To: design team
Subject: kick-off, 5-inch FPV racing quadcopter

A national drone-racing league wants one common craft for its clubs: a racing quadcopter flown through goggles, by the picture from its own camera. The league buys by yearly tender and expects to take 2,000 a year. It scores repair and spares as well as price. This is a middle-priced product: cost matters, but not ahead of speed and toughness.

Targets:
- Class rules: 5-inch propellers, and at most 250 mm diagonally between rotor axes.
- 11 N of thrust from each rotor on a four-cell pack (14.8 V), in bursts of 10 s. It must also fly on three cells.
- Payload: a 150 g battery and a 100 g action camera.
- At most 420 g without that payload.
- Fits a transport tray 350 by 350 mm and 90 mm deep, with propellers and antenna on and the battery off.
- The pilot can set the camera anywhere from level to 40 degrees up.
- A 1 m fall onto one outer corner, battery fitted, leaves nothing bent.
- A bent corner or a broken propeller is changed at the trackside with hand tools and no soldering.
- Dry-weather flying outdoors, -10 to 40 °C, in dust and cut grass.
- The motors stop on the pilot's command, and when the radio link is lost.

Clubs mix in their own spares, so these interfaces are fixed: XT60 battery plug; 20 mm battery strap; SMA antenna for 5.8 GHz; micro camera 19 mm wide with M2 side holes; boards on a 30.5 mm square of M3; motor feet with M3 holes at 16 and 19 mm; propellers on M5 shafts.

We have moulding, machining, press and electronics assembly shops, with suppliers for castings, forgings, printed parts, springs, heat treatment, grinding and coatings. Neither we nor they work structural carbon laminate.

---

**1. What flight and falls ask of the frame**

Four rotors at 11 N give 44 N. I expect about 380 g empty, so 630 g with payload, and a thrust of 44 / (0.63 x 9.81) = 7.1 times the weight.

Thrust hardly loads the frame; a fall does. When one corner lands, the craft turns away from it, so the corner meets only part of the mass: 1 / (1/0.53 + 0.13²/0.0016) = 0.08 kg, or 0.8 J from 1 m. An arm has to take that as spring.

**2. Keeping the propellers off the body**

The body is about 40 mm wide, because the boards and the standoffs have their holes 30.5 mm apart. A square X of 220 mm puts each axis 77.8 mm out, so a 127 mm disc reaches in to 14.3 mm and hits the front standoffs. A square X at the 250 mm limit clears them, but its arms are 15 mm longer, with more mass and more root moment.

I choose a wide X: axes at 86.5 mm to the side and 68 mm fore and aft, 220 mm diagonally. The discs stay 23 mm from the centreline, 3 mm outside the plates. The price is only 9 mm between the front and rear discs.

**3. Arms that spring back and come off**

A one-piece cross would have fewer joints, but one bent corner would scrap it and mean stripping the craft. So there are four separate arms, 11.5 mm wide and 4 mm thick.

Carbon laminate would be lighter but is outside our trade. Among aluminium sheets I take 7075-T6. The clamp ends 27 mm from the centre and the arm's tip is at 130 mm, so the root yields at 503 x 30 / 103 = 147 N. I estimate 1.06 J stored by then. 6061-T6 yields at 276 MPa and would store (276/503)² = 0.3 of that, too little.

To save mass, a channel 1 mm deep runs under the shank. It starts 50 mm from the centre and is full width at 72 mm, where the arm still bears 503 x 17.5 / 58 = 152 N at the tip. The pockets make the arms two-handed: one hand serves front right and rear left, the other the remaining corners.

**4. Clamping four roots between plates**

The roots meet, 0.2 mm apart, on a 1.5 mm bottom plate under a 2 mm clamp plate. Two M3 bolts hold each arm. The outer one runs on upward and carries the boards. The bolts enter from below into press nuts, because the boards cover the top. The clamp plate is 6061-T6, soft enough for the nuts to clinch.

Eight 28 mm standoffs carry the 1.5 mm top plate. The stack bolts end 26.5 mm above the bottom plate, so 28 mm just clears them. A second 1.5 mm plate under the nose takes scrapes.

**5. Turning the propeller without gears**

Gears would add mass and parts that grit can wear. An outrunner of 22 mm stator diameter drives the propeller directly. Wound for 2300 rpm/V it gives 60 / (2π x 2300) = 4.15 mN m/A. I estimate 0.115 N m at 23,500 rpm for 11 N, which is 28 A, against a peak of 30 A and 0.12 N m. That is too close for an estimate, so current and torque have to be measured at full thrust.

Thrust goes from hub to nut, shaft, E-clip, shim, lower 693 bearing, base and four screws. At the clip's groove the shaft sees 11 / 4.15 = 2.7 MPa.

The steel flux ring is pressed on an aluminium bell, which shrinks more in frost. From 20 to -10 °C that loses 11e-6 x 26 x 30 = 0.009 mm, and the loosest pair starts at 0.019 mm tight.

**6. A propeller that stays on in both directions**

The propellers are moulded in polycarbonate, three-bladed, in two hands. All threads are right-handed, so drag tends to loosen the nuts on the clockwise rotors. A nylon-insert lock nut and twelve serrations under the hub hold against it.

**7. Feeding 120 A from one board**

Four separate controllers on the arms would sit where falls land and would have to be moved at every arm change. One board with four 30 A channels sits in the middle on silicone grommets, and the flight controller sits above it on the same bolts.

In the air of flight I allow 0.4 W/K. A steady loss of 14 W is a rise of 35 K, and a burst adds about 20 K. At 40 °C that is 95 °C, against 125 °C for the processors.

There is no fuse, since a blown one is a fall. The radio command or its failsafe cuts the throttle, and pulling the XT60 cuts everything.

**8. Seeing and sending while pitched forward**

The camera turns on M2 screws between two 1.5 mm side plates. Two more screws in arc slots clamp it and stop it at 0 and 45 degrees. The side plates are 0.08 mm taller than the standoffs, so the long plates grip them.

An upright antenna would stand 98 mm high and miss the tray. Leaned back 47 degrees it tops out at 82 mm, and comes upright as the craft pitches forward. A nylon tail mount on the rear standoffs carries it, with two aerial tubes and a GPS tray.

**9. Wires clear of the blades**

Three 20 AWG wires run along each arm, round the stack bolt and in between the boards. A bent corner can include the motor, and wires soldered right through would need an iron at the trackside. So they part at a keyed 30 A plug, 10.4 mm wide on the 11.5 mm arm. One tie holds its socket down, 9 mm below the blades. The 14 AWG battery leads rise through a notch in the top plate's tail. The camera, receiver and video transmitter leads have keyed plugs, and the antenna's coaxial pigtail has slack.

**Making, at 2,000 a year**

- Long plates, clamp plate, skid: routed from sheet, with no dies to pay for.
- Arms, 8,000: routed from both sides.
- Camera plates, 4,000: stamped.
- Laminations, 112,000: progressive die, 0.35 mm electrical steel.
- Motor bases and bells: turned and milled aluminium, anodised. Flux rings: turned from steel tube.
- Shafts: cold headed, thread rolled, hardened, ground.
- Propellers: injection moulded, with draft and a 0.4 mm trailing edge.
- Tail mount: laser-sintered PA12, its sleeves drilled to size.
- Boards: etched, placed and reflowed.
- Bought: bearings, magnets, wire, standoffs, camera, transmitter, receiver, antenna, plugs, capacitor, fasteners.

**Assembly**

1. Lay the arms on the bottom plate, add the clamp plate with its nuts, and drive the bolts from below.
2. Add skid and standoffs.
3. Build and balance the rotors, bond and wind the stators, close the motors, solder a plug to each one's wires and screw them on.
4. Fit the speed controller, solder the motor sockets' wires while its top is open, and push the motor plugs in. Add the flight controller.
5. Fit transmitter, receiver, camera with its plates, tail mount and antenna.
6. Solder the battery lead, close the top plate and tie the motor sockets to the arms. Propellers go on last.

Changing an arm takes the tie, four motor screws, the arm bolt, and the stack bolt with its nut. The motor wires stay soldered. A new motor takes its plug and four screws. A propeller takes one nut.

**Check against the brief**

- Class size: met, 220 mm and 127 mm propellers.
- Thrust of 11 N: to be tested; the figure is a blade estimate.
- Three cells: to be tested in flight; the electronics are laid out for 11.1 to 16.8 V. A three-cell pack falls below 11.1 V as it empties, so the supplies must still be calculated down to its cut-off voltage.
- 10 s bursts: missed. I estimate that the speed controller's copper carries about 49 A at a 20 K rise, below the 60 A lasting load, so it will run hotter than that. The battery path needs (60/49)² = 1.5 times the copper section; whether thicker copper or soldered bars can give it between the bridges has to be worked out. The XT60 plug is rated at 60 A too, and a burst can draw up to 120 A through it. So the flight controller cuts the draw back to 60 A after 10 s, with a pause between bursts set by testing the plug, the leads and the enlarged copper at 40 °C, since 120 A heats them (120/60)² = 4 times as much as the lasting load.
- Payload: met. At full thrust it presses on the top plate with 0.25 x 44 / 0.63 = 17 N, about 42 MPa against a yield of 503 MPa.
- Mass: not shown. The parts budget is 332 g, 12 g of it motor plugs, and I estimate that the aluminium frame brings it near 380 g, which leaves about 40 g for the added battery copper. That is under a tenth of the limit, and the boards are drawn without their components, so all pieces, wires and components have to be summed before release.
- Tray: met, 300 by 272 by 82 mm.
- Camera tilt: met, 0 to 45 degrees.
- 1 m fall: missed while a blade can land first, and to be tested for the arms; 1.06 J estimated against 0.8 J. The stack bolt's hole weakens the clamped root, so the plates must carry about a third of the moment there; whether they can is to be worked out before the arms are released. If all four tips are forced down together, the clamp plate yields first. With the craft tilted more than about 28 degrees, a propeller blade can land before the arm, and may bend. Only guards would spare it, at a cost in mass and speed, so I ask the league whether a blade counts here.
- Trackside repair: met for arms, motors and propellers. The motor plugs are rated at 30 A, against an estimated 28 A in a burst, which the measured current must confirm. A club's own motor needs the plug soldered to its wires before race day.
- Temperature: press fits met at -10 °C; board, motor and motor plug heat at 40 °C to be tested.
- Dust and grass: to be tested. The bearings are shielded, but the motor vents and most of the boards are open.
- Motor stop: to be tested on the bench.
- Fixed interfaces: met. XT60 plug, 32 mm windows for the 20 mm strap, SMA jack, 19 mm between the camera plates with M2 screws, boards on 30.5 mm, M3 foot slots from 16 to 19 mm, M5 shafts.
- Price and spares: not costed; both need a costing before the tender.

**Open points**

Not yet in the model that follows:

- Battery copper: holds up release.
- Blades in a fall: hold up release until the league answers.

design.py (build123d, millimetres) builds the pieces and their assembly, and ends with product, the parts list, where each made piece names the folder of its shop programs. Its other words: bodies: what moves as one, the first standing still; joins: how the copies of a body hold; joints: a tree, each at 0 in the pose drawn; holds_by: the pair that keeps a setting, or hand, or load; flexible: thin and springy; stops: copies that meet at the end of a range; cables: drawn only; order: each copy with the way it comes from, and how far; show: about six seconds of the product at work; in_place: wound, tied or threaded where it sits; yearly: how many are made in a year; spec: the ratings, loads, sizes and flows of such a product; drives: what moves each axis; tools: tool points with their payload; balances: it walks, flies, swims or balances; tolerances: datums, sizes and fits that matter, by piece. Part 1 of 2:

FILE: design.py
"""5-inch FPV racing quadcopter. X to its right, Y toward the nose, origin under the board stack."""
import math

from build123d import *


# ---------------------------------------------------------------- frame
MOTOR_X, MOTOR_Y = 86.5, 68
ARM_ANGLE = math.degrees(math.atan2(MOTOR_Y, MOTOR_X))
ARM_REACH = math.hypot(MOTOR_X, MOTOR_Y)
CORNERS = [(1, -1), (1, 1), (-1, 1), (-1, -1)]  # rear right, front right, front left, rear left
ARM_T, CLAMP_T, CHEEK_T = 4, 2, 1.5
PLATE_T = 1.5
POST = 30.5 / 2  # standard 30.5 mm square of M3 holes
STANDOFF_ROWS = (77.7, 37.7, -27.7, -82)
STANDOFF_L, STANDOFF_D, STANDOFF_AF, STANDOFF_HEX_L = 28, 4.5, 5, 3
STANDOFF_THREAD_L, STANDOFF_DRILL_L = 8, 10
NIP = 0.08  # camera plates and tail mount are so much taller than the standoffs, and the long plates clamp them
M3_CLEAR, M3_CORE, M3_NUT_H, M2_CLEAR, PRESS_NUT_HOLE = 3.2, 2.5, 2.4, 2.2, 4.2
HEAD_H, M3_WASHER_T, M2_WASHER_T = 1.65, 0.5, 0.3
Z_SKID = HEAD_H
Z_BOTTOM = Z_SKID + PLATE_T
Z_ARM = Z_BOTTOM + PLATE_T
Z_MOTOR = Z_ARM + ARM_T
Z_DECK = Z_MOTOR + CLAMP_T
Z_TOP = Z_ARM + STANDOFF_L
VTX_Y = -53.75
ARM_BOLT = (8.5, 6.8)

STANDOFFS = [(s * POST, y) for y in STANDOFF_ROWS for s in (-1, 1)]
STACK_POSTS = [(a * POST, b * POST) for a, b in CORNERS]
ARM_BOLTS = [(a * ARM_BOLT[0], b * ARM_BOLT[1]) for a, b in CORNERS]
VTX_POSTS = [(x, VTX_Y + y) for x, y in STACK_POSTS]

# Outlines: (x, y) or (x, y, corner radius); those of the plates are their right halves, from the nose back.
CORNER_R, WINDOW_R = 2, 1.3
TOP_EDGE = [(5.5, 71.7, 3), (8.5, 81.5), (17.3, 81.5, 3), (20, 79, 3), (20, 73.5), (17.7, 70.5),
            (17.7, 44), (20, 41.5), (20, 34), (17.7, 31.5), (17.7, -21.5), (20, -24), (20, -31.5), (17.7, -34),
            (17.7, -76), (20, -78.5), (20, -83.5, 3), (17.5, -86, 3), (8, -86), (4.5, -76, 12), (2, -70.7, 2.5)]
BOTTOM_EDGE = [(1.5, 85), (10, 82), (17.3, 82, 3), (20, 79.3, 3), (20, 73), (16, 69), (16, 46), (20, 42),
               (20, 9), (15.5, 4), (15.5, -4), (20, -9), (20, -42), (17.5, -45), (17.5, -63), (20, -66),
               (20, -83.5, 3), (17.5, -86, 3), (10, -86), (6, -77, 3)]
SKID_EDGE = BOTTOM_EDGE[:4] + [(20, 71), (17.5, 68.5), (9, 68.5), (6, 78)]
CLAMP_EDGE = [(6, 17), (10, 21), (21, 21, 3), (21, 9.5), (15.5, 4), (15.5, -4), (21, -9.5), (21, -21, 3), (10, -21), (6, -17)]
CLAMP_WINDOW_D = 11
TOP_EYES, EYE_L, EYE_W = (31.5, -21), 13, 10.4
STRAP_WINDOW, STRAP_WINDOW_L, STRAP_WINDOW_W = (8.8, 5.5), 32, 8.6
NOSE_SLOT, NOSE_SLOT_L, NOSE_SLOT_W = (4.7, 55), 18, 2.8
TOP_TRIANGLE = [(2.2, -29.5), (2.2, -52), (11.6, -58.2)]
TAIL_HOLE_Y, TAIL_HOLE_D = -64.3, 7.6
TIE_SLOT, TIE_SLOT_L, TIE_SLOT_W, TIE_SLOT_ANGLE = (9.8, -70.5), 7.6, 2.6, 112
BOTTOM_EYES, BOTTOM_EYE_L, BOTTOM_EYE_W = (46, 65), 15, 10
BOTTOM_WINDOW = [(4, -38.5), (11, -43), (11, -64), (4, -68.5)]

# Arm: the root in the frame's X and Y, the motor pad along and across the arm from the motor's axis.
ARM_W, ARM_GAP, ARM_CHAMFER = 11.5, 0.1, 0.5
ARM_ROOT = [(ARM_GAP, 4, 1), (4, ARM_GAP, 1), (15.5, ARM_GAP, 0.8)]
ARM_PAD = [(-14, ARM_W / 2, 6), (-8, 14, 2.5), (-3.5, 14, 2.5), (0.5, 11.6, 3), (7, 15, 3.5), (21.3, 0, 3)]
ARM_EYE_D = 8.5
# Solid from the root to the channel, which widens as the moment falls and is nowhere weaker than the root. The pockets underneath save mass in aluminium
ARM_RECESS, ARM_RECESS_DEPTH = [(-13, 4.2), (-7.1, 12.3), (-4, 12.3), (0.5, 9.8), (6.7, 12.9), (19, 0)], 2
ARM_CHANNEL, ARM_CHANNEL_DEPTH, POCKET_R = [(-60, 1.8), (-38, 3.75), (-11, 3.75)], 1, 1.7
TIE_AT, TIE_W, TIE_T = 56, 2.5, 1

# Camera plates: Y and the height above their middle, from the front to the back.
CAMERA_W, CAMERA_Y, CAMERA_TILT, CAMERA_TILT_MAX = 19, 63, 12, 45  # micro camera, 19 mm between M2 side holes
Z_CAMERA = Z_ARM + STANDOFF_L / 2
CHEEK_X = (CAMERA_W + CHEEK_T) / 2
TAB_ROWS, TAB_L, TAB_RELIEF_D = (74, 49.5), 6, 1.4
TAB_SLOT_L, TAB_SLOT_W = TAB_L + 1.15, CHEEK_T + 0.1  # the round ends leave a square tab 0.1 of play
CHEEK_H = STANDOFF_L + NIP
CHEEK_FRONT = [(81, 2, 1.5), (74.5, 7.5, 1.5), (80.5, 12, 1), (80.5, CHEEK_H / 2, 0.5)]
CHEEK_BACK = [(42.5, CHEEK_H / 2, 0.5), (42.5, 10, 1), (52, 6.5, 3), (55.5, 2, 3)]
CLAMP_SCREW_R = 5.5  # arc slot of the tilt clamp

# ---------------------------------------------------------------- motor 2205, heights from its foot
FOOT_HOLES = [(9.5, 45), (8, 135), (9.5, 225), (8, 315)]  # standard 16 x 19 mm M3 foot: radius, angle
BASE_D, BASE_FOOT_D, BASE_H, BASE_RIM_Z = 27.6, 26, 4, 2.8
BASE_LEG_W, BASE_HUB_D, BASE_VENT_D, VENT_R = 6.5, 13, 24.8, 1.3
TUBE_D, TUBE_H, TUBE_BORE, STATOR_SEAT_D = 9.96, 12.2, 6.8, 11.6
BEARING_BORE, BEARING_D, BEARING_W, BEARING_RACE_D = 3, 8, 4, 4.4  # 693ZZ
BALL_D, BALL_TRACK_D = 1.6, 5.4
SHIM_T, SHIM_D = 0.2, 4.4  # picked from 0.1 to 0.4 for 0.05 of end play
BEARING_Z = (SHIM_T, TUBE_H - BEARING_W)
STATOR_Z, STATOR_D, STATOR_BORE, YOKE_D = 6, 22, 10, 12.6
TEETH, TOOTH_W, SHOE_T, SLOT_MOUTH = 12, 1.6, 0.7, 1.4
LAMINATIONS, LAMINATION_T = 14, 0.35
STATOR_H = LAMINATIONS * LAMINATION_T
KEY_AT, KEY_D, KEYWAY_D = 5.5, 1.54, 1.6  # a round nib in each lamination and its groove in the tube
COAT_T, COAT_ID, COAT_OD = 0.15, 11.8, 21.2  # epoxy between the stack and the wire
COIL_R0, COIL_R1, COIL_W0, COIL_W1, COIL_END = 6.6, 9.7, 3.4, 5, 1.4
MAGNETS, MAGNET_ARC, MAGNET_H, AIR_GAP, GLUE_GAP = 14, 21, 5, 0.25, 0.02
RING_D, RING_BORE, RING_Z, RING_TOP = 28, 26, 4.5, 12.8
BELL_TOP, BELL_SEAT_D, BELL_CROWN_D, BELL_CROWN_Z = 16.7, 13.6, 20, 15.9
BELL_SPIGOT_Z, BELL_ROOM_D, BELL_CEILING, BELL_BORE = STATOR_Z + MAGNET_H, 24, 13.6, 5.5
FINGER_L, FINGER_D, MAGNET_PLAY = 1.2, 25.8, 0.4  # the bell's fingers set the magnets to pitch, with this play in degrees
SERRATIONS, SERRATION_DEPTH = 12, 0.2  # vee grooves that grip the propeller's hub
BELL_VENTS, BELL_VENT_R0, BELL_VENT_R1, BELL_SPOKE_W, BELL_SILL_Z = 8, 9.3, 12, 3, 13.7
RING_PRESS, SHAFT_PRESS, BEARING_PRESS, LEAD_IN, RING_CHAMFER = 0.04, 0.035, 0.012, 0.3, 0.2
JOURNAL_D, SHAFT_END, COLLAR_D, COLLAR_Z = 2.99, -1.5, 7, 12.7
GROOVE_D, GROOVE_W, GROOVE_Z, CLIP_T = 2.3, 0.7, -0.65, 0.6  # DIN 6799 size 2.3
PROP_SHAFT_D, PROP_SHAFT_PITCH, SHAFT_TOP, THREAD_Z = 5, 0.8, BELL_TOP + 14.5, 22  # M5 propeller shaft, in full thread to the top of its lock nut

# ---------------------------------------------------------------- propeller 5043
BLADES, HUB_D, HUB_H, HUB_BORE, HUB_DRAFT, HUB_BAND = 3, 14, 7, 5.05, 0.6, (1.8, 4.6)
HUB_COLLAR_D, HUB_SHOULDER = 12.4, 6.2
HUB_CORES, HUB_CORE_D, HUB_CORE_R, HUB_CORE_DEPTH = 6, 2.2, 4.7, 5.4
GATE_PLACE, GATE_WELL_D, GATE_WELL_DEPTH = (4.4, 60), 2.6, 0.6  # radius and angle of the well that keeps the gate's stub off the nut
BLADE_TAIL = 0.4  # thickness of the trailing edge, the least that the mould fills
BLADE_CAMBER = 0.03  # as a share of the chord
# aerofoil: share of the chord from the round nose, and the share of the full thickness there
AEROFOIL = [(0.02, 0.42), (0.1, 0.8), (0.3, 1), (0.6, 0.9), (0.85, 0.55), (1, 0)]
# radius, leading edge (across, height), trailing edge (across, height), thickness
BLADE_ROWS = [(5, 4.2, 4.8, -4.2, 1.4, 2.3), (9, 5.2, 5.1, -5.1, 0.8, 2.2), (14, 6.2, 5.6, -6.5, -0.2, 2.0),
              (20, 7.1, 5.9, -7.8, -1.0, 1.8), (28, 7.7, 6.1, -8.1, -1.0, 1.7), (36, 7.5, 6.0, -7.5, -0.5, 1.6),
              (44, 6.8, 5.6, -6.7, 0.3, 1.5), (52, 5.6, 5.0, -5.4, 1.3, 1.4), (57, 4.5, 4.5, -4.3, 1.8, 1.3),
              (61, 3.0, 3.9, -3.5, 2.1, 1.2), (63.4, -0.4, 3.1, -3.2, 2.3, 1.1)]
ROTOR_ANGLES = (86, 30, 31, 88)
ROTOR_TURNS = (-1, 1, -1, 1)  # +1 anticlockwise from above
PROP_NUT_D, PROP_NUT_AF, PROP_NUT_H, PROP_NUT_LIP = 11, 8, 7, 0.5

# ---------------------------------------------------------------- boards
BOARD_T, BOARD_HOLE = 1.6, 4
GROMMET_D, GROMMET_LOW, GROMMET_HIGH, GROMMET_BORE = 6.5, 4, 1.5, 3
GROMMET_H = GROMMET_LOW + BOARD_T + GROMMET_HIGH
PRESS_NUT_H = 1.5
Z_STACK = Z_DECK + PRESS_NUT_H
Z_ESC = Z_STACK + GROMMET_LOW
Z_FC = Z_ESC + GROMMET_H
FC_SIZE, FC_R = 36, 2.75
ESC_W, ESC_L, ESC_R, ESC_TAB_W, ESC_TAB_END = 37, 38, 3, 17, -27
PHASE_X, PHASE_ROWS, PHASE_HOLE = 16.5, (10, 6, 2), 1.6
BATTERY_PAD, BATTERY_HOLE = (5.5, -23.3), 3
CAP_D, CAP_L, CAP_PITCH, CAP_LEAD_Y, CAP_HOLE, CAP_DROP = 10, 12, 5, -25.6, 0.9, 2.7
HARNESS_WAYS, LEAD_WAYS, HARNESS_Y, SOCKET_L, SOCKET_H = 8, 4, 17.5, 4.3, 2.9  # JST SH, 1 mm pitch
PLUG_DEPTH, PLUG_HEAD_L, PLUG_GRIP, WIRE_HOLE = 3, 1.5, 0.04, 0.7
MOTOR_PLUG_W, MOTOR_PLUG_H, MOTOR_PLUG_L, MOTOR_PLUG_DEPTH, MOTOR_SOCKET_L, MOTOR_PIN_PITCH = 10.4, 5, 8, 8, 14, 3.2  # three 2 mm pins in a row
CAMERA_PADS = [(-16.3, y) for y in (9.5, 7.5, 5.5)]
RECEIVER_PADS = [(x, 16.3) for x in (-11.1, -9.6, -8.1, -6.6)]
VTX_PADS = [(x, -16.3) for x in (-10, -8, -6, -4)]
VTX_SPACER_H, VTX_T, VTX_BODY_W, VTX_BODY_L = 5, 1.2, 25, 29
Z_VTX = Z_ARM + VTX_SPACER_H
VTX_SOCKET, VTX_SOCKET_SIZE = (-7, 12.2), (8, 4, 4.2)
VTX_COAX, MMCX_D, MMCX_BORE, MMCX_DEPTH, MMCX_BARREL = (7, -12.7), 3.5, 2.4, 3, 8  # MMCX socket and plug of the pigtail
MMCX_GRIP = 0.01  # the spring ring that holds the plug in
RECEIVER_Y, RECEIVER_SIZE, RECEIVER_SOCKET, TAPE_T = 31, (18, 11, 3.5), (-5, -3), 1

# ---------------------------------------------------------------- tail, heights from the bottom plate's top
SLEEVE_D, SLEEVE_H = 9, STANDOFF_L + NIP
SLEEVE_BORE = 5.7  # drilled; the corners of the standoffs' hexagons, 5.77 across, bite into it
TAIL_WALL_T, TAIL_WALL_H = 2.5, 20
ANTENNA_FOOT, ANTENNA_LEAN = (0, -83.6, 23.4), 47
SMA_SEAT_T, SMA_HOLE, SMA_THREAD, SMA_PITCH, SMA_AF = 3, 6.8, 6.35, 0.706, 8  # SMA, 1/4-36
SMA_BLOCK_T, SMA_POCKET_AF, SMA_TOOL_D = 6, 8.2, 13  # block round the jack, its hexagon pocket, room for a socket on its nut
ANTENNA_L, ANTENNA_HEAD_D, ANTENNA_HEAD_H, ANTENNA_STEM_D = 70, 17, 13, 4.2
TRAY_W, TRAY_L, TRAY_START, TRAY_DEPTH, TRAY_WALL = 24, 23, 5, 5.8, 1.6  # its floor lies in the plane of the antenna's seat
AERIAL_ROOT, AERIAL_TIP, AERIAL_D, AERIAL_BORE = (9.5, -84.5, 22.5), (11.5, -91, 29.5), 5, 2.8
XT60_W, XT60_T, XT60_L, XT60_PITCH, XT60_PIN_D = 15.6, 8.1, 16, 7.2, 3.5  # XT60 male plug
XT60_MOUTH, XT60_LEAN, XT60_SWING = (-7.2, -116.6, Z_ARM + 65), 50, -10
SHRINK_L = 13

ON_BASE = (Align.CENTER, Align.CENTER, Align.MIN)
HANGING = (Align.CENTER, Align.CENTER, Align.MAX)


# ================================================================ sketch helpers
def polar(radius, angle):
    return radius * math.cos(math.radians(angle)), radius * math.sin(math.radians(angle))


def both_sides(half):
    """A right half, closed by its mirror image."""
    return half + [(-x, *rest) for x, *rest in reversed(half)]


def both_flanks(half):
    """One flank of an arm's outline, along and across from the motor's axis, closed by the other; in the frame's X and Y."""
    other = [(along, -across, *rest) for along, across, *rest in half if across]
    return [(*along_arm(ARM_REACH + along, across), *rest) for along, across, *rest in other + half[::-1]]


def pair(x, y):
    return [(x, y), (-x, y)]


def outline(corners, radius=CORNER_R):
    """A polygon with rounded corners."""
    points = [corner[:2] for corner in corners]
    if sum(a[0] * b[1] - a[1] * b[0] for a, b in zip(points, points[1:] + points[:1])) < 0:
        points.reverse()
    with BuildSketch(mode=Mode.PRIVATE) as sketch:
        Polygon(*points, align=None)
        radii = {corner[:2]: (*corner, radius)[2] for corner in corners}
        for size in sorted(set(radii.values())):
            fillet([v for v in sketch.vertices() if any(r == size and math.dist(p, (v.X, v.Y)) < 1e-4 for p, r in radii.items())], size)
    return sketch.sketch


def eye(length, width, nose):
    """An eight-sided window, long in Y, whose ends narrow to the nose's width."""
    shoulder = length / 2 - (width - nose) / 2
    return outline(both_sides([(nose / 2, length / 2), (width / 2, shoulder), (width / 2, -shoulder), (nose / 2, -length / 2)]))


def sectors(inner, outer, spoke, count, start):
    """The openings between the spokes of a wheel."""
    with BuildSketch(mode=Mode.PRIVATE) as sketch:
        Circle(outer)
        Circle(inner, mode=Mode.SUBTRACT)
        with PolarLocations(outer / 2 + 1, count, start):
            Rectangle(outer, spoke, mode=Mode.SUBTRACT)
        fillet([v for v in sketch.vertices() if abs(v.Y) > 1e-6], VENT_R)
    return sketch.sketch


def half_section(points):
    """(radius, height) points as a face to revolve about Z."""
    with BuildSketch(Plane.XZ, mode=Mode.PRIVATE) as sketch:
        Polygon(*points, align=None)
    return sketch.sketch


def hexagon(across_flats):
    with BuildSketch(mode=Mode.PRIVATE) as sketch:
        RegularPolygon(across_flats / 2, 6, major_radius=False)
    return sketch.sketch


def along_arm(along, across=0):
    """A point of the front right arm, in the frame's X and Y."""
    (ax, ay), (bx, by) = polar(along, ARM_ANGLE), polar(across, ARM_ANGLE + 90)
    return ax + bx, ay + by


TAB_SLOTS = [p for y in TAB_ROWS for p in pair(CHEEK_X, y)]


# ================================================================ frame
def make_top_plate():
    with BuildPart() as plate:
        with BuildSketch():
            add(outline(both_sides(TOP_EDGE)))
            with Locations([(0, y) for y in TOP_EYES]):
                add(eye(EYE_L, EYE_W, 4), mode=Mode.SUBTRACT)
            with Locations(pair(*STRAP_WINDOW)):
                add(eye(STRAP_WINDOW_L, STRAP_WINDOW_W, 3.6), mode=Mode.SUBTRACT)
            with Locations(pair(*NOSE_SLOT)):
                SlotOverall(NOSE_SLOT_L, NOSE_SLOT_W, rotation=90, mode=Mode.SUBTRACT)
            with Locations(TAB_SLOTS):
                SlotOverall(TAB_SLOT_L, TAB_SLOT_W, rotation=90, mode=Mode.SUBTRACT)
            with Locations((0, TAIL_HOLE_Y)):
                Circle(TAIL_HOLE_D / 2, mode=Mode.SUBTRACT)
            for side in (1, -1):
                add(outline([(side * x, y) for x, y in TOP_TRIANGLE], 0.9), mode=Mode.SUBTRACT)
                with Locations((side * TIE_SLOT[0], TIE_SLOT[1])):
                    SlotOverall(TIE_SLOT_L, TIE_SLOT_W, rotation=side * TIE_SLOT_ANGLE, mode=Mode.SUBTRACT)
        extrude(amount=PLATE_T)
        with Locations(STANDOFFS):
            Hole(M3_CLEAR / 2)
    return plate.part


def make_bottom_plate():
    with BuildPart() as plate:
        with BuildSketch():
            add(outline(both_sides(BOTTOM_EDGE)))
            with Locations([(0, y) for y in BOTTOM_EYES]):
                add(eye(BOTTOM_EYE_L, BOTTOM_EYE_W, 3), mode=Mode.SUBTRACT)
            with Locations(TAB_SLOTS):
                SlotOverall(TAB_SLOT_L, TAB_SLOT_W, rotation=90, mode=Mode.SUBTRACT)
            for side in (1, -1):
                add(outline([(side * x, y) for x, y in BOTTOM_WINDOW], WINDOW_R), mode=Mode.SUBTRACT)
        extrude(amount=PLATE_T)
        with Locations(STANDOFFS + STACK_POSTS + ARM_BOLTS + VTX_POSTS):
            Hole(M3_CLEAR / 2)
    return plate.part


def make_clamp_plate():
    with BuildPart() as plate:
        extrude(outline(both_sides(CLAMP_EDGE)), CLAMP_T)
        Hole(CLAMP_WINDOW_D / 2)
        with Locations(STACK_POSTS + ARM_BOLTS):
            Hole(PRESS_NUT_HOLE / 2)
    return plate.part


def make_nose_skid():
    with BuildPart() as plate:
        extrude(outline(both_sides(SKID_EDGE)), PLATE_T)
        with Locations(STANDOFFS[:2]):
            Hole(M3_CLEAR / 2)
    return plate.part


def arm_windows():
    """The eye under the shaft's end, and four slots that take a motor foot of 16 or 19 mm."""
    near, far = sorted({radius for radius, _ in FOOT_HOLES})
    with BuildSketch(mode=Mode.PRIVATE) as windows:
        with Locations(Location((MOTOR_X, MOTOR_Y), ARM_ANGLE)):
            Circle(ARM_EYE_D / 2)
            with PolarLocations((near + far) / 2, len(FOOT_HOLES), FOOT_HOLES[0][1]):
                SlotCenterToCenter(far - near, M3_CLEAR)
    return windows.sketch


def arm_outline():
    slope, lift = math.tan(math.radians(ARM_ANGLE)), ARM_W / 2 / math.cos(math.radians(ARM_ANGLE))
    heel_x = ARM_ROOT[-1][0]
    return outline([*ARM_ROOT, (heel_x, heel_x * slope - lift), *both_flanks(ARM_PAD), (ARM_GAP, ARM_GAP * slope + lift, 1)])


def make_arm():
    """Lies as the front right arm, and serves at the rear left too."""
    with BuildPart() as arm:
        extrude(arm_outline(), ARM_T)
        chamfer(arm.edges().group_by(Axis.Z)[-1], ARM_CHAMFER)
        for pocket, depth in ((ARM_RECESS, ARM_RECESS_DEPTH), (ARM_CHANNEL, ARM_CHANNEL_DEPTH)):
            extrude(outline(both_flanks(pocket), POCKET_R), depth, mode=Mode.SUBTRACT)
        extrude(arm_windows(), ARM_T, mode=Mode.SUBTRACT)
        with Locations(ARM_BOLT, (POST, POST)):
            Hole(M3_CLEAR / 2)
    return arm.part


def make_mirrored_arm():
    """Lies as the rear right arm, and serves at the front left too."""
    other_hand = make_arm()
    with BuildPart() as arm:
        add(other_hand)
        mirror(about=Plane.XZ, mode=Mode.REPLACE)
    return arm.part


def make_camera_plate():
    """Lies flat: X is the frame's Y, and Y the height above the camera's pivot."""
    top = CHEEK_H / 2
    upper = CHEEK_FRONT + CHEEK_BACK
    with BuildPart() as plate:
        with BuildSketch():
            add(outline(upper + [(y, -z, r) for y, z, r in reversed(upper)]))
            with Locations([(y, s * (STANDOFF_L + PLATE_T) / 2) for y in TAB_ROWS for s in (1, -1)]):
                Rectangle(TAB_L, PLATE_T)
            with Locations([(y + e * (TAB_L + TAB_RELIEF_D) / 2, s * top) for y in TAB_ROWS for e in (1, -1) for s in (1, -1)]):
                Circle(TAB_RELIEF_D / 2, mode=Mode.SUBTRACT)  # lets the tab's shoulders seat
            with BuildLine(mode=Mode.PRIVATE):
                swing = CenterArc((CAMERA_Y, 0), CLAMP_SCREW_R, -90, CAMERA_TILT_MAX)
            SlotArc(swing, M2_CLEAR, mode=Mode.SUBTRACT)
        extrude(amount=CHEEK_T)
        with Locations((CAMERA_Y, 0)):
            Hole(M2_CLEAR / 2)
    return plate.part


def make_tail_mount():
    """Sleeves for the rear standoffs, the antenna's seat, two aerial tubes and a tray for a GPS module."""
    rear = STANDOFF_ROWS[-1]
    seat = Plane(Location(ANTENNA_FOOT, (ANTENNA_LEAN, 0, 0)))
    tray = (0, -TRAY_START - TRAY_L / 2)
    tubes = [(Vector(s * AERIAL_ROOT[0], *AERIAL_ROOT[1:]), Vector(s * AERIAL_TIP[0], *AERIAL_TIP[1:])) for s in (1, -1)]
    with BuildPart() as mount:
        with BuildSketch():
            with Locations(STANDOFFS[-2:]):
                RectangleRounded(SLEEVE_D, SLEEVE_D, 3.5)
        extrude(amount=SLEEVE_H)
        with Locations((0, rear - (SLEEVE_D - TAIL_WALL_T) / 2, 0)):
            Box(2 * POST, TAIL_WALL_T, TAIL_WALL_H, align=ON_BASE)
        with BuildSketch(seat):
            with Locations((0, -1.5)):
                Rectangle(2 * POST - 4, 15)
        extrude(amount=-SMA_BLOCK_T)
        with BuildSketch(seat.offset(-TRAY_WALL)):
            with Locations(tray):
                RectangleRounded(TRAY_W, TRAY_L, 1)
        extrude(amount=TRAY_WALL + TRAY_DEPTH)
        for root, tip in tubes:
            with BuildSketch(Plane(tip, z_dir=root - tip)):
                Circle(AERIAL_D / 2)
            extrude(amount=(root - tip).length + 1)
        with BuildSketch(seat):
            with Locations(tray):
                Rectangle(TRAY_W - 2 * TRAY_WALL, TRAY_L - 2 * TRAY_WALL)
            with Locations((0, -TRAY_START)):
                Rectangle(SMA_TOOL_D, SMA_TOOL_D)
        extrude(amount=TRAY_DEPTH, mode=Mode.SUBTRACT)
        for root, tip in tubes:
            with BuildSketch(Plane(tip, z_dir=root - tip)):
                Circle(AERIAL_BORE / 2)
            extrude(amount=(root - tip).length + SMA_BLOCK_T + 1, mode=Mode.SUBTRACT)
        with BuildSketch(seat):
            Circle(SMA_HOLE / 2)
        extrude(amount=-SMA_SEAT_T, mode=Mode.SUBTRACT)
        with BuildSketch(seat.offset(-SMA_SEAT_T)):
            add(hexagon(SMA_POCKET_AF))  # keeps the jack from turning
        extrude(amount=SMA_SEAT_T - SMA_BLOCK_T, mode=Mode.SUBTRACT)
        with Locations(STANDOFFS[-2:]):
            Hole(SLEEVE_BORE / 2)
    return mount.part


# ================================================================ motor
BASE_OUTSIDE = [(BASE_FOOT_D / 2, 0), (BASE_D / 2, BASE_RIM_Z), (BASE_D / 2, BASE_H), (STATOR_SEAT_D / 2, BASE_H), (STATOR_SEAT_D / 2, STATOR_Z),
                (TUBE_D / 2, STATOR_Z), (TUBE_D / 2, TUBE_H - LEAD_IN), (TUBE_D / 2 - LEAD_IN, TUBE_H)]
HOUSING_R = (BEARING_D - BEARING_PRESS) / 2
BASE_UPPER_SEAT = [(HOUSING_R + LEAD_IN, TUBE_H), (HOUSING_R, TUBE_H - LEAD_IN), (HOUSING_R, BEARING_Z[1]), (TUBE_BORE / 2, BEARING_Z[1])]
BASE_LOWER_SEAT = [(HOUSING_R + LEAD_IN, 0), (HOUSING_R, LEAD_IN), (HOUSING_R, SHIM_T + BEARING_W), (TUBE_BORE / 2, SHIM_T + BEARING_W)]


def base_gaps(diameter):
    return sectors(BASE_HUB_D / 2, diameter / 2, BASE_LEG_W, len(FOOT_HOLES), FOOT_HOLES[0][1])


def make_motor_base():
    with BuildPart() as base:
        revolve(half_section(BASE_OUTSIDE + BASE_UPPER_SEAT + BASE_LOWER_SEAT[::-1]))
        extrude(base_gaps(BASE_D + 4), BASE_RIM_Z, mode=Mode.SUBTRACT)
        extrude(base_gaps(BASE_VENT_D), BASE_H, mode=Mode.SUBTRACT)
        with Locations([polar(*hole) for hole in FOOT_HOLES]):
            Hole(1.5)
        with Locations((KEY_AT, 0, STATOR_Z)):
            Cylinder(KEYWAY_D / 2, TUBE_H - STATOR_Z, align=ON_BASE, mode=Mode.SUBTRACT)
    return base.part


def stator_slots(coat=0):
    """The twelve winding slots, bare or inside a coat, each with its mouth running out past the rim."""
    with BuildSketch(mode=Mode.PRIVATE) as slots:
        Circle(STATOR_D / 2 - SHOE_T - coat)
        Circle(YOKE_D / 2 + coat, mode=Mode.SUBTRACT)
        with PolarLocations(STATOR_D / 4 + 1, TEETH):
            Rectangle(STATOR_D / 2, TOOTH_W + 2 * coat, mode=Mode.SUBTRACT)
        fillet(slots.vertices(), 0.3 - coat)
        with PolarLocations(STATOR_D / 2 - SHOE_T / 2, TEETH, 180 / TEETH):
            Rectangle(3 * SHOE_T, SLOT_MOUTH - 2 * coat)
    return slots.sketch


def stator_bore():
    """Its nib clocks every sheet, on the bonding mandrel and then on the base."""
    with BuildSketch(mode=Mode.PRIVATE) as bore:
        Circle(STATOR_BORE / 2)
        with Locations((KEY_AT, 0)):
            Circle(KEY_D / 2, mode=Mode.SUBTRACT)
    return bore.sketch


def make_stator_lamination():
    with BuildPart() as lamination:
        with BuildSketch():
            Circle(STATOR_D / 2)
            add(stator_bore(), mode=Mode.SUBTRACT)
            add(stator_slots(), mode=Mode.SUBTRACT)
        extrude(amount=LAMINATION_T)
    return lamination.part


def make_insulation():
    """The epoxy skin in the stack's slots and on its ends; z = 0 is the stack's underside."""
    with BuildPart() as skin:
        with BuildSketch(Plane.XY.offset(-COAT_T)):
            Circle(COAT_OD / 2)
            Circle(COAT_ID / 2, mode=Mode.SUBTRACT)
            add(stator_slots(COAT_T), mode=Mode.SUBTRACT)
        extrude(amount=STATOR_H + 2 * COAT_T)
        with BuildSketch():
            Circle(STATOR_D / 2)
            add(stator_slots(), mode=Mode.SUBTRACT)
        extrude(amount=STATOR_H, mode=Mode.SUBTRACT)
    return skin.part


def make_winding():
    """Twelve coils and the ring of their cross-overs; z = 0 is the stack's underside."""
    with BuildPart(mode=Mode.PRIVATE) as coil:
        for radius, width in ((COIL_R0, COIL_W0), (COIL_R1, COIL_W1)):
            with BuildSketch(Plane.YZ.offset(radius)):
                with Locations((0, STATOR_H / 2)):
                    RectangleRounded(width, STATOR_H + 2 * COIL_END, 1.2)
        loft()
        with Locations((STATOR_D / 2, 0, STATOR_H / 2)):
            Box(STATOR_D, TOOTH_W + 2 * COAT_T, STATOR_H + 2 * COAT_T, mode=Mode.SUBTRACT)
    with BuildPart() as winding:
        with PolarLocations(0, TEETH):
            add(coil.part)
        revolve(half_section([(COIL_R0 - 0.3, -0.9), (COIL_R0 + 0.7, -0.9), (COIL_R0 + 0.7, -0.3), (COIL_R0 - 0.3, -0.3)]))
    return winding.part


SPIGOT_R, FINGER_Z, NOTCH_ARC = (RING_BORE + RING_PRESS) / 2, BELL_SPIGOT_Z - FINGER_L, MAGNET_ARC + MAGNET_PLAY
BELL_CROWN = [(BELL_BORE / 2, BELL_TOP), (BELL_SEAT_D / 2, BELL_TOP), (BELL_CROWN_D / 2, BELL_CROWN_Z), (RING_D / 2, RING_TOP + 0.5)]
BELL_SKIRT = [(FINGER_D / 2 - LEAD_IN, FINGER_Z), (FINGER_D / 2, FINGER_Z + LEAD_IN), (FINGER_D / 2, BELL_SPIGOT_Z - LEAD_IN), (SPIGOT_R, BELL_SPIGOT_Z),
              (SPIGOT_R, RING_TOP), (RING_D / 2, RING_TOP)]
BELL_ROOM = [(BELL_ROOM_D / 2, FINGER_Z), (BELL_ROOM_D / 2, BELL_CEILING - 0.5), (BELL_ROOM_D / 2 - 0.5, BELL_CEILING),
             (BELL_BORE / 2 + LEAD_IN, BELL_CEILING), (BELL_BORE / 2, BELL_CEILING + LEAD_IN)]


def bell_vents(outer=BELL_VENT_R1):
    return sectors(BELL_VENT_R0, outer, BELL_SPOKE_W, BELL_VENTS, 0)


def bell_windows():
    """Above their sills the vents open out through the shoulder."""
    return bell_vents(RING_D / 2 + LEAD_IN)


def make_bell():
    with BuildPart() as bell:
        revolve(half_section(BELL_CROWN + BELL_SKIRT[::-1] + BELL_ROOM))
        extrude(bell_vents(), BELL_TOP, mode=Mode.SUBTRACT)
        extrude(Pos(0, 0, BELL_SILL_Z) * bell_windows(), BELL_TOP, mode=Mode.SUBTRACT)
        with BuildSketch(Plane.XY.offset(BELL_SPIGOT_Z)):
            with PolarLocations(0, MAGNETS):
                Polygon(polar(STATOR_D / 2, 0), polar(RING_D / 2, 0), polar(RING_D / 2, NOTCH_ARC), polar(STATOR_D / 2, NOTCH_ARC), align=None)
        extrude(amount=-FINGER_L, mode=Mode.SUBTRACT)
        for k in range(SERRATIONS):
            with BuildSketch(Plane.XZ.rotated((0, 0, k * 360 / SERRATIONS))):
                Polygon((0, BELL_TOP - SERRATION_DEPTH), (SERRATION_DEPTH, BELL_TOP), (-SERRATION_DEPTH, BELL_TOP), align=None)
            extrude(amount=BELL_VENT_R0, mode=Mode.SUBTRACT)
    return bell.part


def make_flux_ring():
    with BuildPart() as ring:
        with BuildSketch(Plane.XY.offset(RING_Z)):
            Circle(RING_D / 2)
            Circle(RING_BORE / 2, mode=Mode.SUBTRACT)
        extrude(amount=RING_TOP - RING_Z)
        chamfer(ring.edges().filter_by(GeomType.CIRCLE).group_by(SortBy.RADIUS)[0], RING_CHAMFER)
    return ring.part


def make_magnet():
    inner, outer = STATOR_D / 2 + AIR_GAP, RING_BORE / 2 - GLUE_GAP
    with BuildPart() as magnet:
        revolve(half_section([(inner, 0), (outer, 0), (outer, MAGNET_H), (inner, MAGNET_H)]), revolution_arc=MAGNET_ARC)
    return magnet.part


SEAT_R = (BELL_BORE + SHAFT_PRESS) / 2
SHAFT_LOWER = [(JOURNAL_D / 2 - LEAD_IN, SHAFT_END), (JOURNAL_D / 2, SHAFT_END + LEAD_IN), (JOURNAL_D / 2, TUBE_H),
               (BEARING_RACE_D / 2, TUBE_H), (BEARING_RACE_D / 2, COLLAR_Z), (COLLAR_D / 2, COLLAR_Z)]
SHAFT_UPPER = [(PROP_SHAFT_D / 2 - 0.5, SHAFT_TOP), (PROP_SHAFT_D / 2, SHAFT_TOP - 0.5), (PROP_SHAFT_D / 2, BELL_TOP - 0.1),
               (SEAT_R, BELL_TOP - 0.5), (SEAT_R, BELL_CEILING), (COLLAR_D / 2, BELL_CEILING)]


def make_motor_shaft():
    with BuildPart() as shaft:
        revolve(half_section([(0, SHAFT_END), *SHAFT_LOWER, *SHAFT_UPPER[::-1], (0, SHAFT_TOP)]))
        with BuildSketch(Plane.XY.offset(GROOVE_Z)):
            Circle(JOURNAL_D)
            Circle(GROOVE_D / 2, mode=Mode.SUBTRACT)
        extrude(amount=GROOVE_W, mode=Mode.SUBTRACT)
    return shaft.part


# ================================================================ propellers
def blade_point(row, share, height=0):
    """A point of a section, so far above its mean line, at this share of the chord."""
    _, lead, lead_z, trail, trail_z, _ = row
    camber = 4 * BLADE_CAMBER * (lead - trail) * share * (1 - share)
    return lead + (trail - lead) * share, lead_z + (trail_z - lead_z) * share + camber + height


def blade_face(row, side):
    """The upper (+1) or lower (-1) face of a section, from behind the nose to the trailing edge."""
    return [blade_point(row, share, side * ((row[-1] - BLADE_TAIL * share) * full + BLADE_TAIL * share) / 2) for share, full in AEROFOIL]


def make_propeller_ccw():
    with BuildPart(mode=Mode.PRIVATE) as blade:
        for row in BLADE_ROWS:
            upper, lower = blade_face(row, 1), blade_face(row, -1)
            steps = [math.sqrt(share) for share, _ in AEROFOIL]
            with BuildSketch(Plane.YZ.offset(row[0])):
                with BuildLine():
                    add(Edge.make_spline([*lower[::-1], blade_point(row, 0), *upper], parameters=[-step for step in steps[::-1]] + [0] + steps))
                    Line(upper[-1], lower[-1])
                make_face()
        loft()
    lean, rim, (low, high) = math.tan(math.radians(HUB_DRAFT)), HUB_D / 2, HUB_BAND
    with BuildPart() as propeller:
        revolve(half_section([(0, 0), (rim - low * lean, 0), (rim, low), (rim, high), (rim - (HUB_SHOULDER - high) * lean, HUB_SHOULDER), (0, HUB_SHOULDER)]))
        fillet(propeller.edges().filter_by(GeomType.CIRCLE).sort_by(Axis.Z)[-1], 0.5)
        with Locations((0, 0, HUB_SHOULDER)):
            Cone(HUB_COLLAR_D / 2, HUB_COLLAR_D / 2 - 0.2, HUB_H - HUB_SHOULDER, align=ON_BASE)
        with PolarLocations(0, BLADES):
            add(blade.part)
        Cone(HUB_BORE / 2 + HUB_H * lean, HUB_BORE / 2, HUB_H, align=ON_BASE, mode=Mode.SUBTRACT)
        with PolarLocations(HUB_CORE_R, HUB_CORES, 180 / HUB_CORES):
            Cone(HUB_CORE_D / 2, HUB_CORE_D / 2 - HUB_CORE_DEPTH * lean, HUB_CORE_DEPTH, align=ON_BASE, mode=Mode.SUBTRACT)
        with Locations((*polar(*GATE_PLACE), HUB_H)):
            Cone(GATE_WELL_D / 2 - 0.2, GATE_WELL_D / 2, GATE_WELL_DEPTH, align=HANGING, mode=Mode.SUBTRACT)
    return propeller.part


def make_propeller_cw():
    other_hand = make_propeller_ccw()
    with BuildPart() as propeller:
        add(other_hand)
        mirror(about=Plane.XZ, mode=Mode.REPLACE)
    return propeller.part


# ================================================================ boards
PHASE_PADS = [[(a * PHASE_X, b * y) for y in PHASE_ROWS] for a, b in CORNERS]
ESC_EDGE = both_sides([(ESC_W / 2, ESC_L / 2, ESC_R), (ESC_W / 2, -ESC_L / 2, ESC_R), (ESC_TAB_W / 2, -ESC_L / 2, 1), (ESC_TAB_W / 2, ESC_TAB_END, 1)])


def make_speed_controller():
    with BuildPart() as board:
        extrude(outline(ESC_EDGE), BOARD_T)
        for places, diameter in ((STACK_POSTS, BOARD_HOLE), (sum(PHASE_PADS, []), PHASE_HOLE),
                                 (pair(*BATTERY_PAD), BATTERY_HOLE), (pair(CAP_PITCH / 2, CAP_LEAD_Y), CAP_HOLE)):
            with Locations(places):
                Hole(diameter / 2)
    return board.part


def make_flight_controller():
    with BuildPart() as board:
        with BuildSketch():
            RectangleRounded(FC_SIZE, FC_SIZE, FC_R)
        extrude(amount=BOARD_T)
        for places, diameter in ((STACK_POSTS, BOARD_HOLE), (CAMERA_PADS + RECEIVER_PADS + VTX_PADS, WIRE_HOLE)):
            with Locations(places):
                Hole(diameter / 2)
    return board.part


# ================================================================ bought parts
def make_button_screw(length):
    """ISO 7380 M3."""
    with BuildPart() as screw:
        with BuildSketch(Plane.XZ):
            with BuildLine():
                Polyline((1.3, HEAD_H), (0, HEAD_H), (0, -length), (1.15, -length), (1.5, 0.35 - length), (1.5, 0), (2.85, 0), (2.85, 0.25))
                RadiusArc((2.85, 0.25), (1.3, HEAD_H), -3)
            make_face()
        revolve()
        extrude(Pos(0, 0, HEAD_H) * hexagon(2), -1.1, mode=Mode.SUBTRACT)
    return screw.part


def make_camera_screw():
    """ISO 4762 M2 x 5."""
    with BuildPart() as screw:
        revolve(half_section([(0, -5), (0.75, -5), (1, -4.75), (1, 0), (1.9, 0), (1.9, 1.8), (1.75, 2), (0, 2)]))
        extrude(Pos(0, 0, 2) * hexagon(1.5), -1.1, mode=Mode.SUBTRACT)
    return screw.part


def make_nut(thread, across_flats, height, collar=0):
    """A hexagon nut; the collar holds a lock nut's nylon ring."""
    with BuildPart() as nut:
        extrude(hexagon(across_flats), height)
        if collar:
            Cylinder(across_flats / 2 - 0.15, height + collar, align=ON_BASE)
            chamfer(nut.edges().sort_by(Axis.Z)[-1], 0.4)
        Hole(thread / 2)
    return nut.part


def make_propeller_nut():
    with BuildPart() as nut:
        revolve(half_section([(0, 0), (PROP_NUT_D / 2, 0), (PROP_NUT_D / 2, 0.8), (PROP_NUT_AF / 2, 1.7), (0, 1.7)]))
        extrude(hexagon(PROP_NUT_AF), 4.7)
        revolve(half_section([(PROP_NUT_AF / 2 - 0.1, 4.7), (PROP_NUT_D / 2, 3.8), (PROP_NUT_D / 2, 4.7)]), mode=Mode.SUBTRACT)
        Cylinder(PROP_NUT_AF / 2 - 0.2, PROP_NUT_H, align=ON_BASE)
        fillet(nut.edges().sort_by(Axis.Z)[-1], 0.7)
        with Locations((0, 0, PROP_NUT_H)):
            CounterBoreHole(PROP_SHAFT_D / 2, PROP_SHAFT_D / 2 + 0.5, PROP_NUT_LIP)  # the rolled lip over the nylon ring
    return nut.part


STANDOFF_EDGE = [(STANDOFF_AF / 2 - 0.1, 0), (STANDOFF_AF / 2 + 0.5, 0.6), (STANDOFF_AF / 2 + 0.5, STANDOFF_HEX_L), (STANDOFF_D / 2, STANDOFF_HEX_L)]


def make_standoff():
    edge = STANDOFF_EDGE + [(r, STANDOFF_L - z) for r, z in reversed(STANDOFF_EDGE)]
    point = M3_CORE / 2 / math.tan(math.radians(59))
    hole = [(0, 0), (1.5, 0), (1.5, STANDOFF_THREAD_L), (M3_CORE / 2, STANDOFF_THREAD_L), (M3_CORE / 2, STANDOFF_DRILL_L), (0, STANDOFF_DRILL_L + point)]
    with BuildPart() as standoff:
        extrude(hexagon(STANDOFF_AF), STANDOFF_L)
        revolve(half_section([(0, 0), *edge, (0, STANDOFF_L)]), mode=Mode.INTERSECT)
        revolve(half_section(hole), mode=Mode.SUBTRACT)
        revolve(half_section([(r, STANDOFF_L - z) for r, z in hole]), mode=Mode.SUBTRACT)
    return standoff.part

def make_grommet():
    bore, rim, waist, edge = GROMMET_BORE / 2, GROMMET_D / 2, BOARD_HOLE / 2, 0.5
    with BuildPart() as grommet:
        revolve(half_section([(bore, 0), (rim - edge, 0), (rim, edge), (rim, GROMMET_LOW), (waist, GROMMET_LOW), (waist, GROMMET_LOW + BOARD_T),
                              (rim, GROMMET_LOW + BOARD_T), (rim, GROMMET_H - edge), (rim - edge, GROMMET_H), (bore, GROMMET_H)]))
    return grommet.part


def make_press_nut():
    with BuildPart() as nut:
        Cylinder(3.15, PRESS_NUT_H, align=ON_BASE)
        Cylinder(PRESS_NUT_HOLE / 2, 0.9, align=HANGING)
        Hole(1.5)
    return nut.part


def make_sleeve(outside, bore, length):
    with BuildPart() as sleeve:
        Cylinder(outside / 2, length, align=ON_BASE)
        Hole(bore / 2)
    return sleeve.part


def make_bearing_outer():
    """The outer ring with its balls and shields."""
    inner, lip, outer, w = BEARING_RACE_D / 2 + 0.05, TUBE_BORE / 2, BEARING_D / 2, BEARING_W
    with BuildPart() as ring:
        revolve(half_section([(inner, 0.3), (lip, 0.3), (lip, 0), (outer - 0.15, 0), (outer, 0.15), (outer, w - 0.15),
                              (outer - 0.15, w), (lip, w), (lip, w - 0.3), (inner, w - 0.3)]))
        with Locations((0, 0, w / 2)):
            Torus(BALL_TRACK_D / 2, BALL_D / 2)
    return ring.part


def make_bearing_inner():
    with BuildPart() as ring:
        Cylinder(BEARING_RACE_D / 2, BEARING_W, align=ON_BASE)
        Hole(BEARING_BORE / 2)
        with Locations((0, 0, BEARING_W / 2)):
            Torus(BALL_TRACK_D / 2, BALL_D / 2 + 0.01, mode=Mode.SUBTRACT)
    return ring.part


def make_e_clip():
    with BuildPart() as clip:
        with BuildSketch():
            Circle(3)
            Circle(GROOVE_D / 2, mode=Mode.SUBTRACT)
            Polygon((0, -0.97), (1.2, -0.97), (3, -1.3), (3, 1.3), (1.2, 0.97), (0, 0.97), align=None, mode=Mode.SUBTRACT)
        extrude(amount=CLIP_T)
    return clip.part


def make_cable_tie():
    """Round the arm and its motor socket; X runs along the arm, z = 0 is the arm's top."""
    half, crown, bundle = ARM_W / 2, MOTOR_PLUG_H, MOTOR_PLUG_W / 2
    inside = [(-half, -ARM_T), (half, -ARM_T), (half, 0), (bundle, crown), (-bundle, crown), (-half, 0)]
    with BuildPart() as tie:
        with BuildSketch(Plane.YZ):
            Polygon(*inside, align=None)
            offset(amount=TIE_T)
            Polygon(*inside, align=None, mode=Mode.SUBTRACT)
        extrude(amount=TIE_W / 2, both=True)
        with BuildSketch(Plane.YZ):
            with Locations((-half - 2, -1.2)):
                RectangleRounded(3.4, 4.2, 1.2)
        extrude(amount=2.1, both=True)
    return tie.part


def plug_tongue(ways, grip=0):
    """What of a JST SH plug enters its socket: the mouth is at y = 0 and faces +Y."""
    with BuildPart(mode=Mode.PRIVATE) as tongue:
        Box(ways + 0.6 + grip, PLUG_DEPTH, SOCKET_H - 1, align=(Align.CENTER, Align.MAX, Align.CENTER))
        chamfer(tongue.edges().filter_by(Axis.Y).group_by(Axis.Z)[-1], 0.4)  # it goes in one way up only
    return tongue.part


CAMERA_BACK, CAMERA_FRONT, LENS_FRONT = -6.5, 3.5, 13
CAMERA_SOCKET = Pos(-3, CAMERA_BACK, 4) * Rot(0, 0, 180)


def upright_socket(x, y, z):
    return Pos(x, y, z) * Rot(90, 0, 0)


def make_camera():
    """Looks along +Y; the origin is on its pivot."""
    with BuildPart() as camera:
        with BuildSketch(Plane.XZ.offset(-CAMERA_FRONT)):
            RectangleRounded(CAMERA_W, CAMERA_W, 1.5)
        extrude(amount=CAMERA_FRONT - CAMERA_BACK)
        with BuildSketch():
            Polygon((0, CAMERA_FRONT), (7, CAMERA_FRONT), (6.5, 7), (5, 7), (5, 9.5), (5.5, 9.5), (5.5, LENS_FRONT - 0.4),
                    (5.1, LENS_FRONT), (3.8, LENS_FRONT), (3.8, LENS_FRONT - 0.4), (4.2, LENS_FRONT - 0.4), (4.2, LENS_FRONT - 1), (0, LENS_FRONT - 1), align=None)
        revolve(axis=Axis.Y)
        for side in (1, -1):
            with Locations([Location((side * CAMERA_W / 2, 0, z), (0, side * 90, 0)) for z in (0, -CLAMP_SCREW_R)]):
                Hole(1, 4.2)
        add(CAMERA_SOCKET * plug_tongue(LEAD_WAYS), mode=Mode.SUBTRACT)
    return camera.part


def make_lens():
    with BuildPart() as lens:
        with BuildSketch():
            with BuildLine():
                Polyline((0, LENS_FRONT + 0.4), (0, LENS_FRONT - 1), (4.2, LENS_FRONT - 1), (4.2, LENS_FRONT - 0.4), (3.8, LENS_FRONT - 0.4))
                TangentArc((0, LENS_FRONT + 0.4), (3.8, LENS_FRONT - 0.4), tangent=(1, 0))
            make_face()
        revolve(axis=Axis.Y)
    return lens.part


def make_transmitter_board():
    with BuildPart() as board:
        with BuildSketch():
            Rectangle(VTX_BODY_W, VTX_BODY_L)
            for angle in (45, -45):
                SlotCenterToCenter(2 * math.hypot(POST, POST), 6, rotation=angle)
        extrude(amount=VTX_T)
        with Locations(STACK_POSTS):
            Hole(M3_CLEAR / 2)
    return board.part


def make_transmitter_shield():
    with BuildPart() as shield:
        with BuildSketch():
            with Locations((0, -0.7)):
                RectangleRounded(VTX_BODY_W - 1, 20, 0.8)
        extrude(amount=3.5)
        chamfer(shield.edges().group_by(Axis.Z)[-1], 0.3)
    return shield.part


def make_block(width, length, height, socket=None):
    """socket: where a lead's plug enters its top."""
    with BuildPart() as block:
        Box(width, length, height, align=ON_BASE)
        fillet(block.edges().filter_by(Axis.Z), 0.5)
        if socket:
            add(upright_socket(*socket, height) * plug_tongue(LEAD_WAYS), mode=Mode.SUBTRACT)
    return block.part


def make_harness_socket():
    """Hangs under its board, with its mouth at y = 0 facing +Y."""
    with BuildPart() as socket:
        Box(HARNESS_WAYS + 2, SOCKET_L, SOCKET_H, align=(Align.CENTER, Align.MAX, Align.MAX))
        add(Pos(0, 0, -SOCKET_H / 2) * plug_tongue(HARNESS_WAYS), mode=Mode.SUBTRACT)
    return socket.part


def make_plug(ways):
    with BuildPart() as plug:
        add(plug_tongue(ways, PLUG_GRIP))
        Box(ways + 2, PLUG_HEAD_L, SOCKET_H - 0.3, align=(Align.CENTER, Align.MIN, Align.CENTER))
    return plug.part


def motor_tongue(grip=0):
    """What of a motor plug enters its socket: the mouth is at x = 0 and faces +X, z = 0 is the arm's top."""
    with BuildPart(mode=Mode.PRIVATE) as tongue:
        with Locations((0, 0, MOTOR_PLUG_H / 2)):
            Box(MOTOR_PLUG_DEPTH, MOTOR_PLUG_W - 2 + grip, MOTOR_PLUG_H - 2, align=(Align.MAX, Align.CENTER, Align.CENTER))
        chamfer(tongue.edges().filter_by(Axis.X).group_by(Axis.Z)[-1], 0.6)  # it goes in one way up only
    return tongue.part


def make_motor_socket():
    with BuildPart() as socket:
        Box(MOTOR_SOCKET_L, MOTOR_PLUG_W, MOTOR_PLUG_H, align=(Align.MAX, Align.CENTER, Align.MIN))
        add(motor_tongue(), mode=Mode.SUBTRACT)
    return socket.part


def make_motor_plug():
    with BuildPart() as plug:
        add(motor_tongue(PLUG_GRIP))
        Box(MOTOR_PLUG_L, MOTOR_PLUG_W, MOTOR_PLUG_H, align=(Align.MIN, Align.CENTER, Align.MIN))
    return plug.part


def make_pigtail_plug():
    """MMCX, right-angled: z = 0 is the socket's mouth, and the cable leaves along +Y."""
    with BuildPart() as plug:
        Box(MMCX_D, MMCX_D, MMCX_D, align=ON_BASE)
        Cylinder((MMCX_BORE + MMCX_GRIP) / 2, MMCX_DEPTH, align=HANGING)
        with BuildSketch(Plane.XZ):
            with Locations((0, MMCX_D / 2)):
                Circle(COAX_D / 2 + 0.3)
        extrude(amount=-MMCX_BARREL)
    return plug.part


def make_capacitor():
    """Lies against the end of the speed controller's tab, with its leads bent up through it; z = 0 is the board's underside."""
    with BuildPart() as capacitor:
        with BuildSketch(Plane.XZ.offset(-ESC_TAB_END)):
            with Locations((0, -CAP_DROP)):
                Circle(CAP_D / 2)
        extrude(amount=CAP_L)
        fillet(capacitor.edges().filter_by(GeomType.CIRCLE), 0.5)
        for x in (CAP_PITCH / 2, -CAP_PITCH / 2):
            with BuildLine():
                FilletPolyline((x, ESC_TAB_END, -CAP_DROP), (x, CAP_LEAD_Y, -CAP_DROP), (x, CAP_LEAD_Y, BOARD_T + 0.3), radius=1)
            with BuildSketch(Plane.XZ.offset(-ESC_TAB_END)):
                with Locations((x, -CAP_DROP)):
                    Circle(0.3)
            sweep()
    return capacitor.part


SMA_THREAD_END, SMA_TAIL, SMA_NUT_H, SMA_PLUG_Z, SMA_PLUG_END = 8, -10, 2, 3.5, 15


def make_antenna_jack():
    """z = 0 is the outer face of its seat."""
    with BuildPart() as jack:
        revolve(half_section([(0, SMA_TAIL), (1.8, SMA_TAIL), (1.8, -SMA_SEAT_T), (SMA_THREAD / 2, -SMA_SEAT_T),
                              (SMA_THREAD / 2, SMA_THREAD_END), (0, SMA_THREAD_END)]))
        extrude(Pos(0, 0, -SMA_SEAT_T) * hexagon(SMA_AF), -2)
    return jack.part


def make_antenna_plug():
    with BuildPart() as plug:
        extrude(Pos(0, 0, SMA_PLUG_Z + 2) * hexagon(SMA_AF), 5)
        revolve(half_section([(0, SMA_PLUG_Z), (3.9, SMA_PLUG_Z), (3.9, SMA_PLUG_END - 4), (3, SMA_PLUG_END - 4), (3, SMA_PLUG_END), (0, SMA_PLUG_END)]))
        Cylinder(SMA_THREAD / 2, SMA_THREAD_END, align=ON_BASE, mode=Mode.SUBTRACT)
    return plug.part


def make_antenna():
    stem, head, neck = ANTENNA_STEM_D / 2, ANTENNA_HEAD_D / 2, ANTENNA_L - ANTENNA_HEAD_H
    with BuildPart() as antenna:
        revolve(half_section([(0, SMA_PLUG_END), (2.7, SMA_PLUG_END), (2.7, SMA_PLUG_END + 7), (stem, SMA_PLUG_END + 9), (stem, neck - 4),
                              (3, neck - 3), (3, neck), (head, neck), (head, ANTENNA_L), (0, ANTENNA_L)]))
        fillet(antenna.edges().filter_by(GeomType.CIRCLE).group_by(SortBy.RADIUS)[-1], 0.8)
    return antenna.part


def make_battery_plug():
    """Its mouth is at z = 0 and faces +Z; the bevelled side is minus."""
    w, t = XT60_W / 2, XT60_T / 2
    shell = [(w, -t), (w, t), (2.7 - w, t), (-w, 1.4), (-w, -1.4), (2.7 - w, -t)]
    with BuildPart() as plug:
        extrude(outline(shell, 0.5), -XT60_L)
        with BuildSketch():
            Polygon(*shell, align=None)
            offset(amount=-0.8, kind=Kind.INTERSECTION)
        extrude(amount=-8, mode=Mode.SUBTRACT)
        with Locations([(0, s * (t - 1), -0.5) for s in (1, -1)]):
            Box(1.4, 1, 7.5, align=HANGING)
        with Locations([(0.8, s * t, 3.5 - XT60_L) for s in (1, -1)]):
            Box(9, 0.8, 5, mode=Mode.SUBTRACT)
        with Locations(pair(XT60_PITCH / 2, 0)):
            Hole(XT60_PIN_D / 2)
    return plug.part


XT60_CUP_END = -XT60_L - 4


def make_battery_pin():
    with BuildPart() as pin:
        with Locations((0, 0, -1)):
            Cylinder(XT60_PIN_D / 2, -1 - XT60_CUP_END, align=HANGING)
        fillet(pin.edges().sort_by(Axis.Z)[-1], 0.8)
        for turn in (0, 90):
            Box(XT60_PIN_D, 0.4, 12, rotation=(0, 0, turn), mode=Mode.SUBTRACT)
    return pin.part


# ================================================================ places
def arm_angle(a, b):
    return math.degrees(math.atan2(b * MOTOR_Y, a * MOTOR_X))


MOTOR_WIRE_D, BATTERY_WIRE_D, SIGNAL_WIRE_D, COAX_D = 1.8, 3.5, 0.8, 1.8  # silicone 20, 14 and 30 AWG; RG178
UP, DOWN, AHEAD, ASTERN = (0, 0, 1), (0, 0, -1), (0, 1, 0), (0, -1, 0)
FROM_BELOW = Rot(180, 0, 0)
STATORS = [Pos(a * MOTOR_X, b * MOTOR_Y, Z_MOTOR) * Rot(0, 0, arm_angle(a, b)) for a, b in CORNERS]
MOTOR_FEET = [place * Pos(*polar(*hole), ARM_RECESS_DEPTH - ARM_T) * FROM_BELOW for place in STATORS for hole in FOOT_HOLES]
MOTOR_SOCKETS = [place * Pos(TIE_AT + MOTOR_SOCKET_L / 2 - ARM_REACH, 0, 0) for place in STATORS]
ROTORS = [Pos(a * MOTOR_X, b * MOTOR_Y, Z_MOTOR) * Rot(0, 0, angle) for (a, b), angle in zip(CORNERS, ROTOR_ANGLES)]
CAMERA = Pos(0, CAMERA_Y, Z_CAMERA) * Rot(CAMERA_TILT, 0, 0)
CAMERA_SIDES = [CAMERA * Pos(s * (CAMERA_W / 2 + CHEEK_T), 0, z) * Rot(0, s * 90, 0) for z in (0, -CLAMP_SCREW_R) for s in (1, -1)]
TAIL = Pos(0, 0, Z_ARM - NIP / 2)
ANTENNA = TAIL * Pos(ANTENNA_FOOT) * Rot(ANTENNA_LEAN, 0, 0)
BATTERY_PLUG = Pos(XT60_MOUTH) * Rot(0, 0, XT60_SWING) * Rot(XT60_LEAN, 0, 0)
TRANSMITTER = Pos(0, VTX_Y, Z_VTX)
RECEIVER = Pos(0, RECEIVER_Y, Z_ARM + TAPE_T)
PIGTAIL_PLUG = TRANSMITTER * Pos(*VTX_COAX, VTX_T + MMCX_D)
LEAD_PLUGS = [TRANSMITTER * upright_socket(*VTX_SOCKET, VTX_T + VTX_SOCKET_SIZE[2]), RECEIVER * upright_socket(*RECEIVER_SOCKET, RECEIVER_SIZE[2]),
              CAMERA * CAMERA_SOCKET]


def point(place, *local):
    return tuple((place * Pos(*local)).position)


def way(place, *local):
    return tuple((place * Pos(*local)).position - place.position)
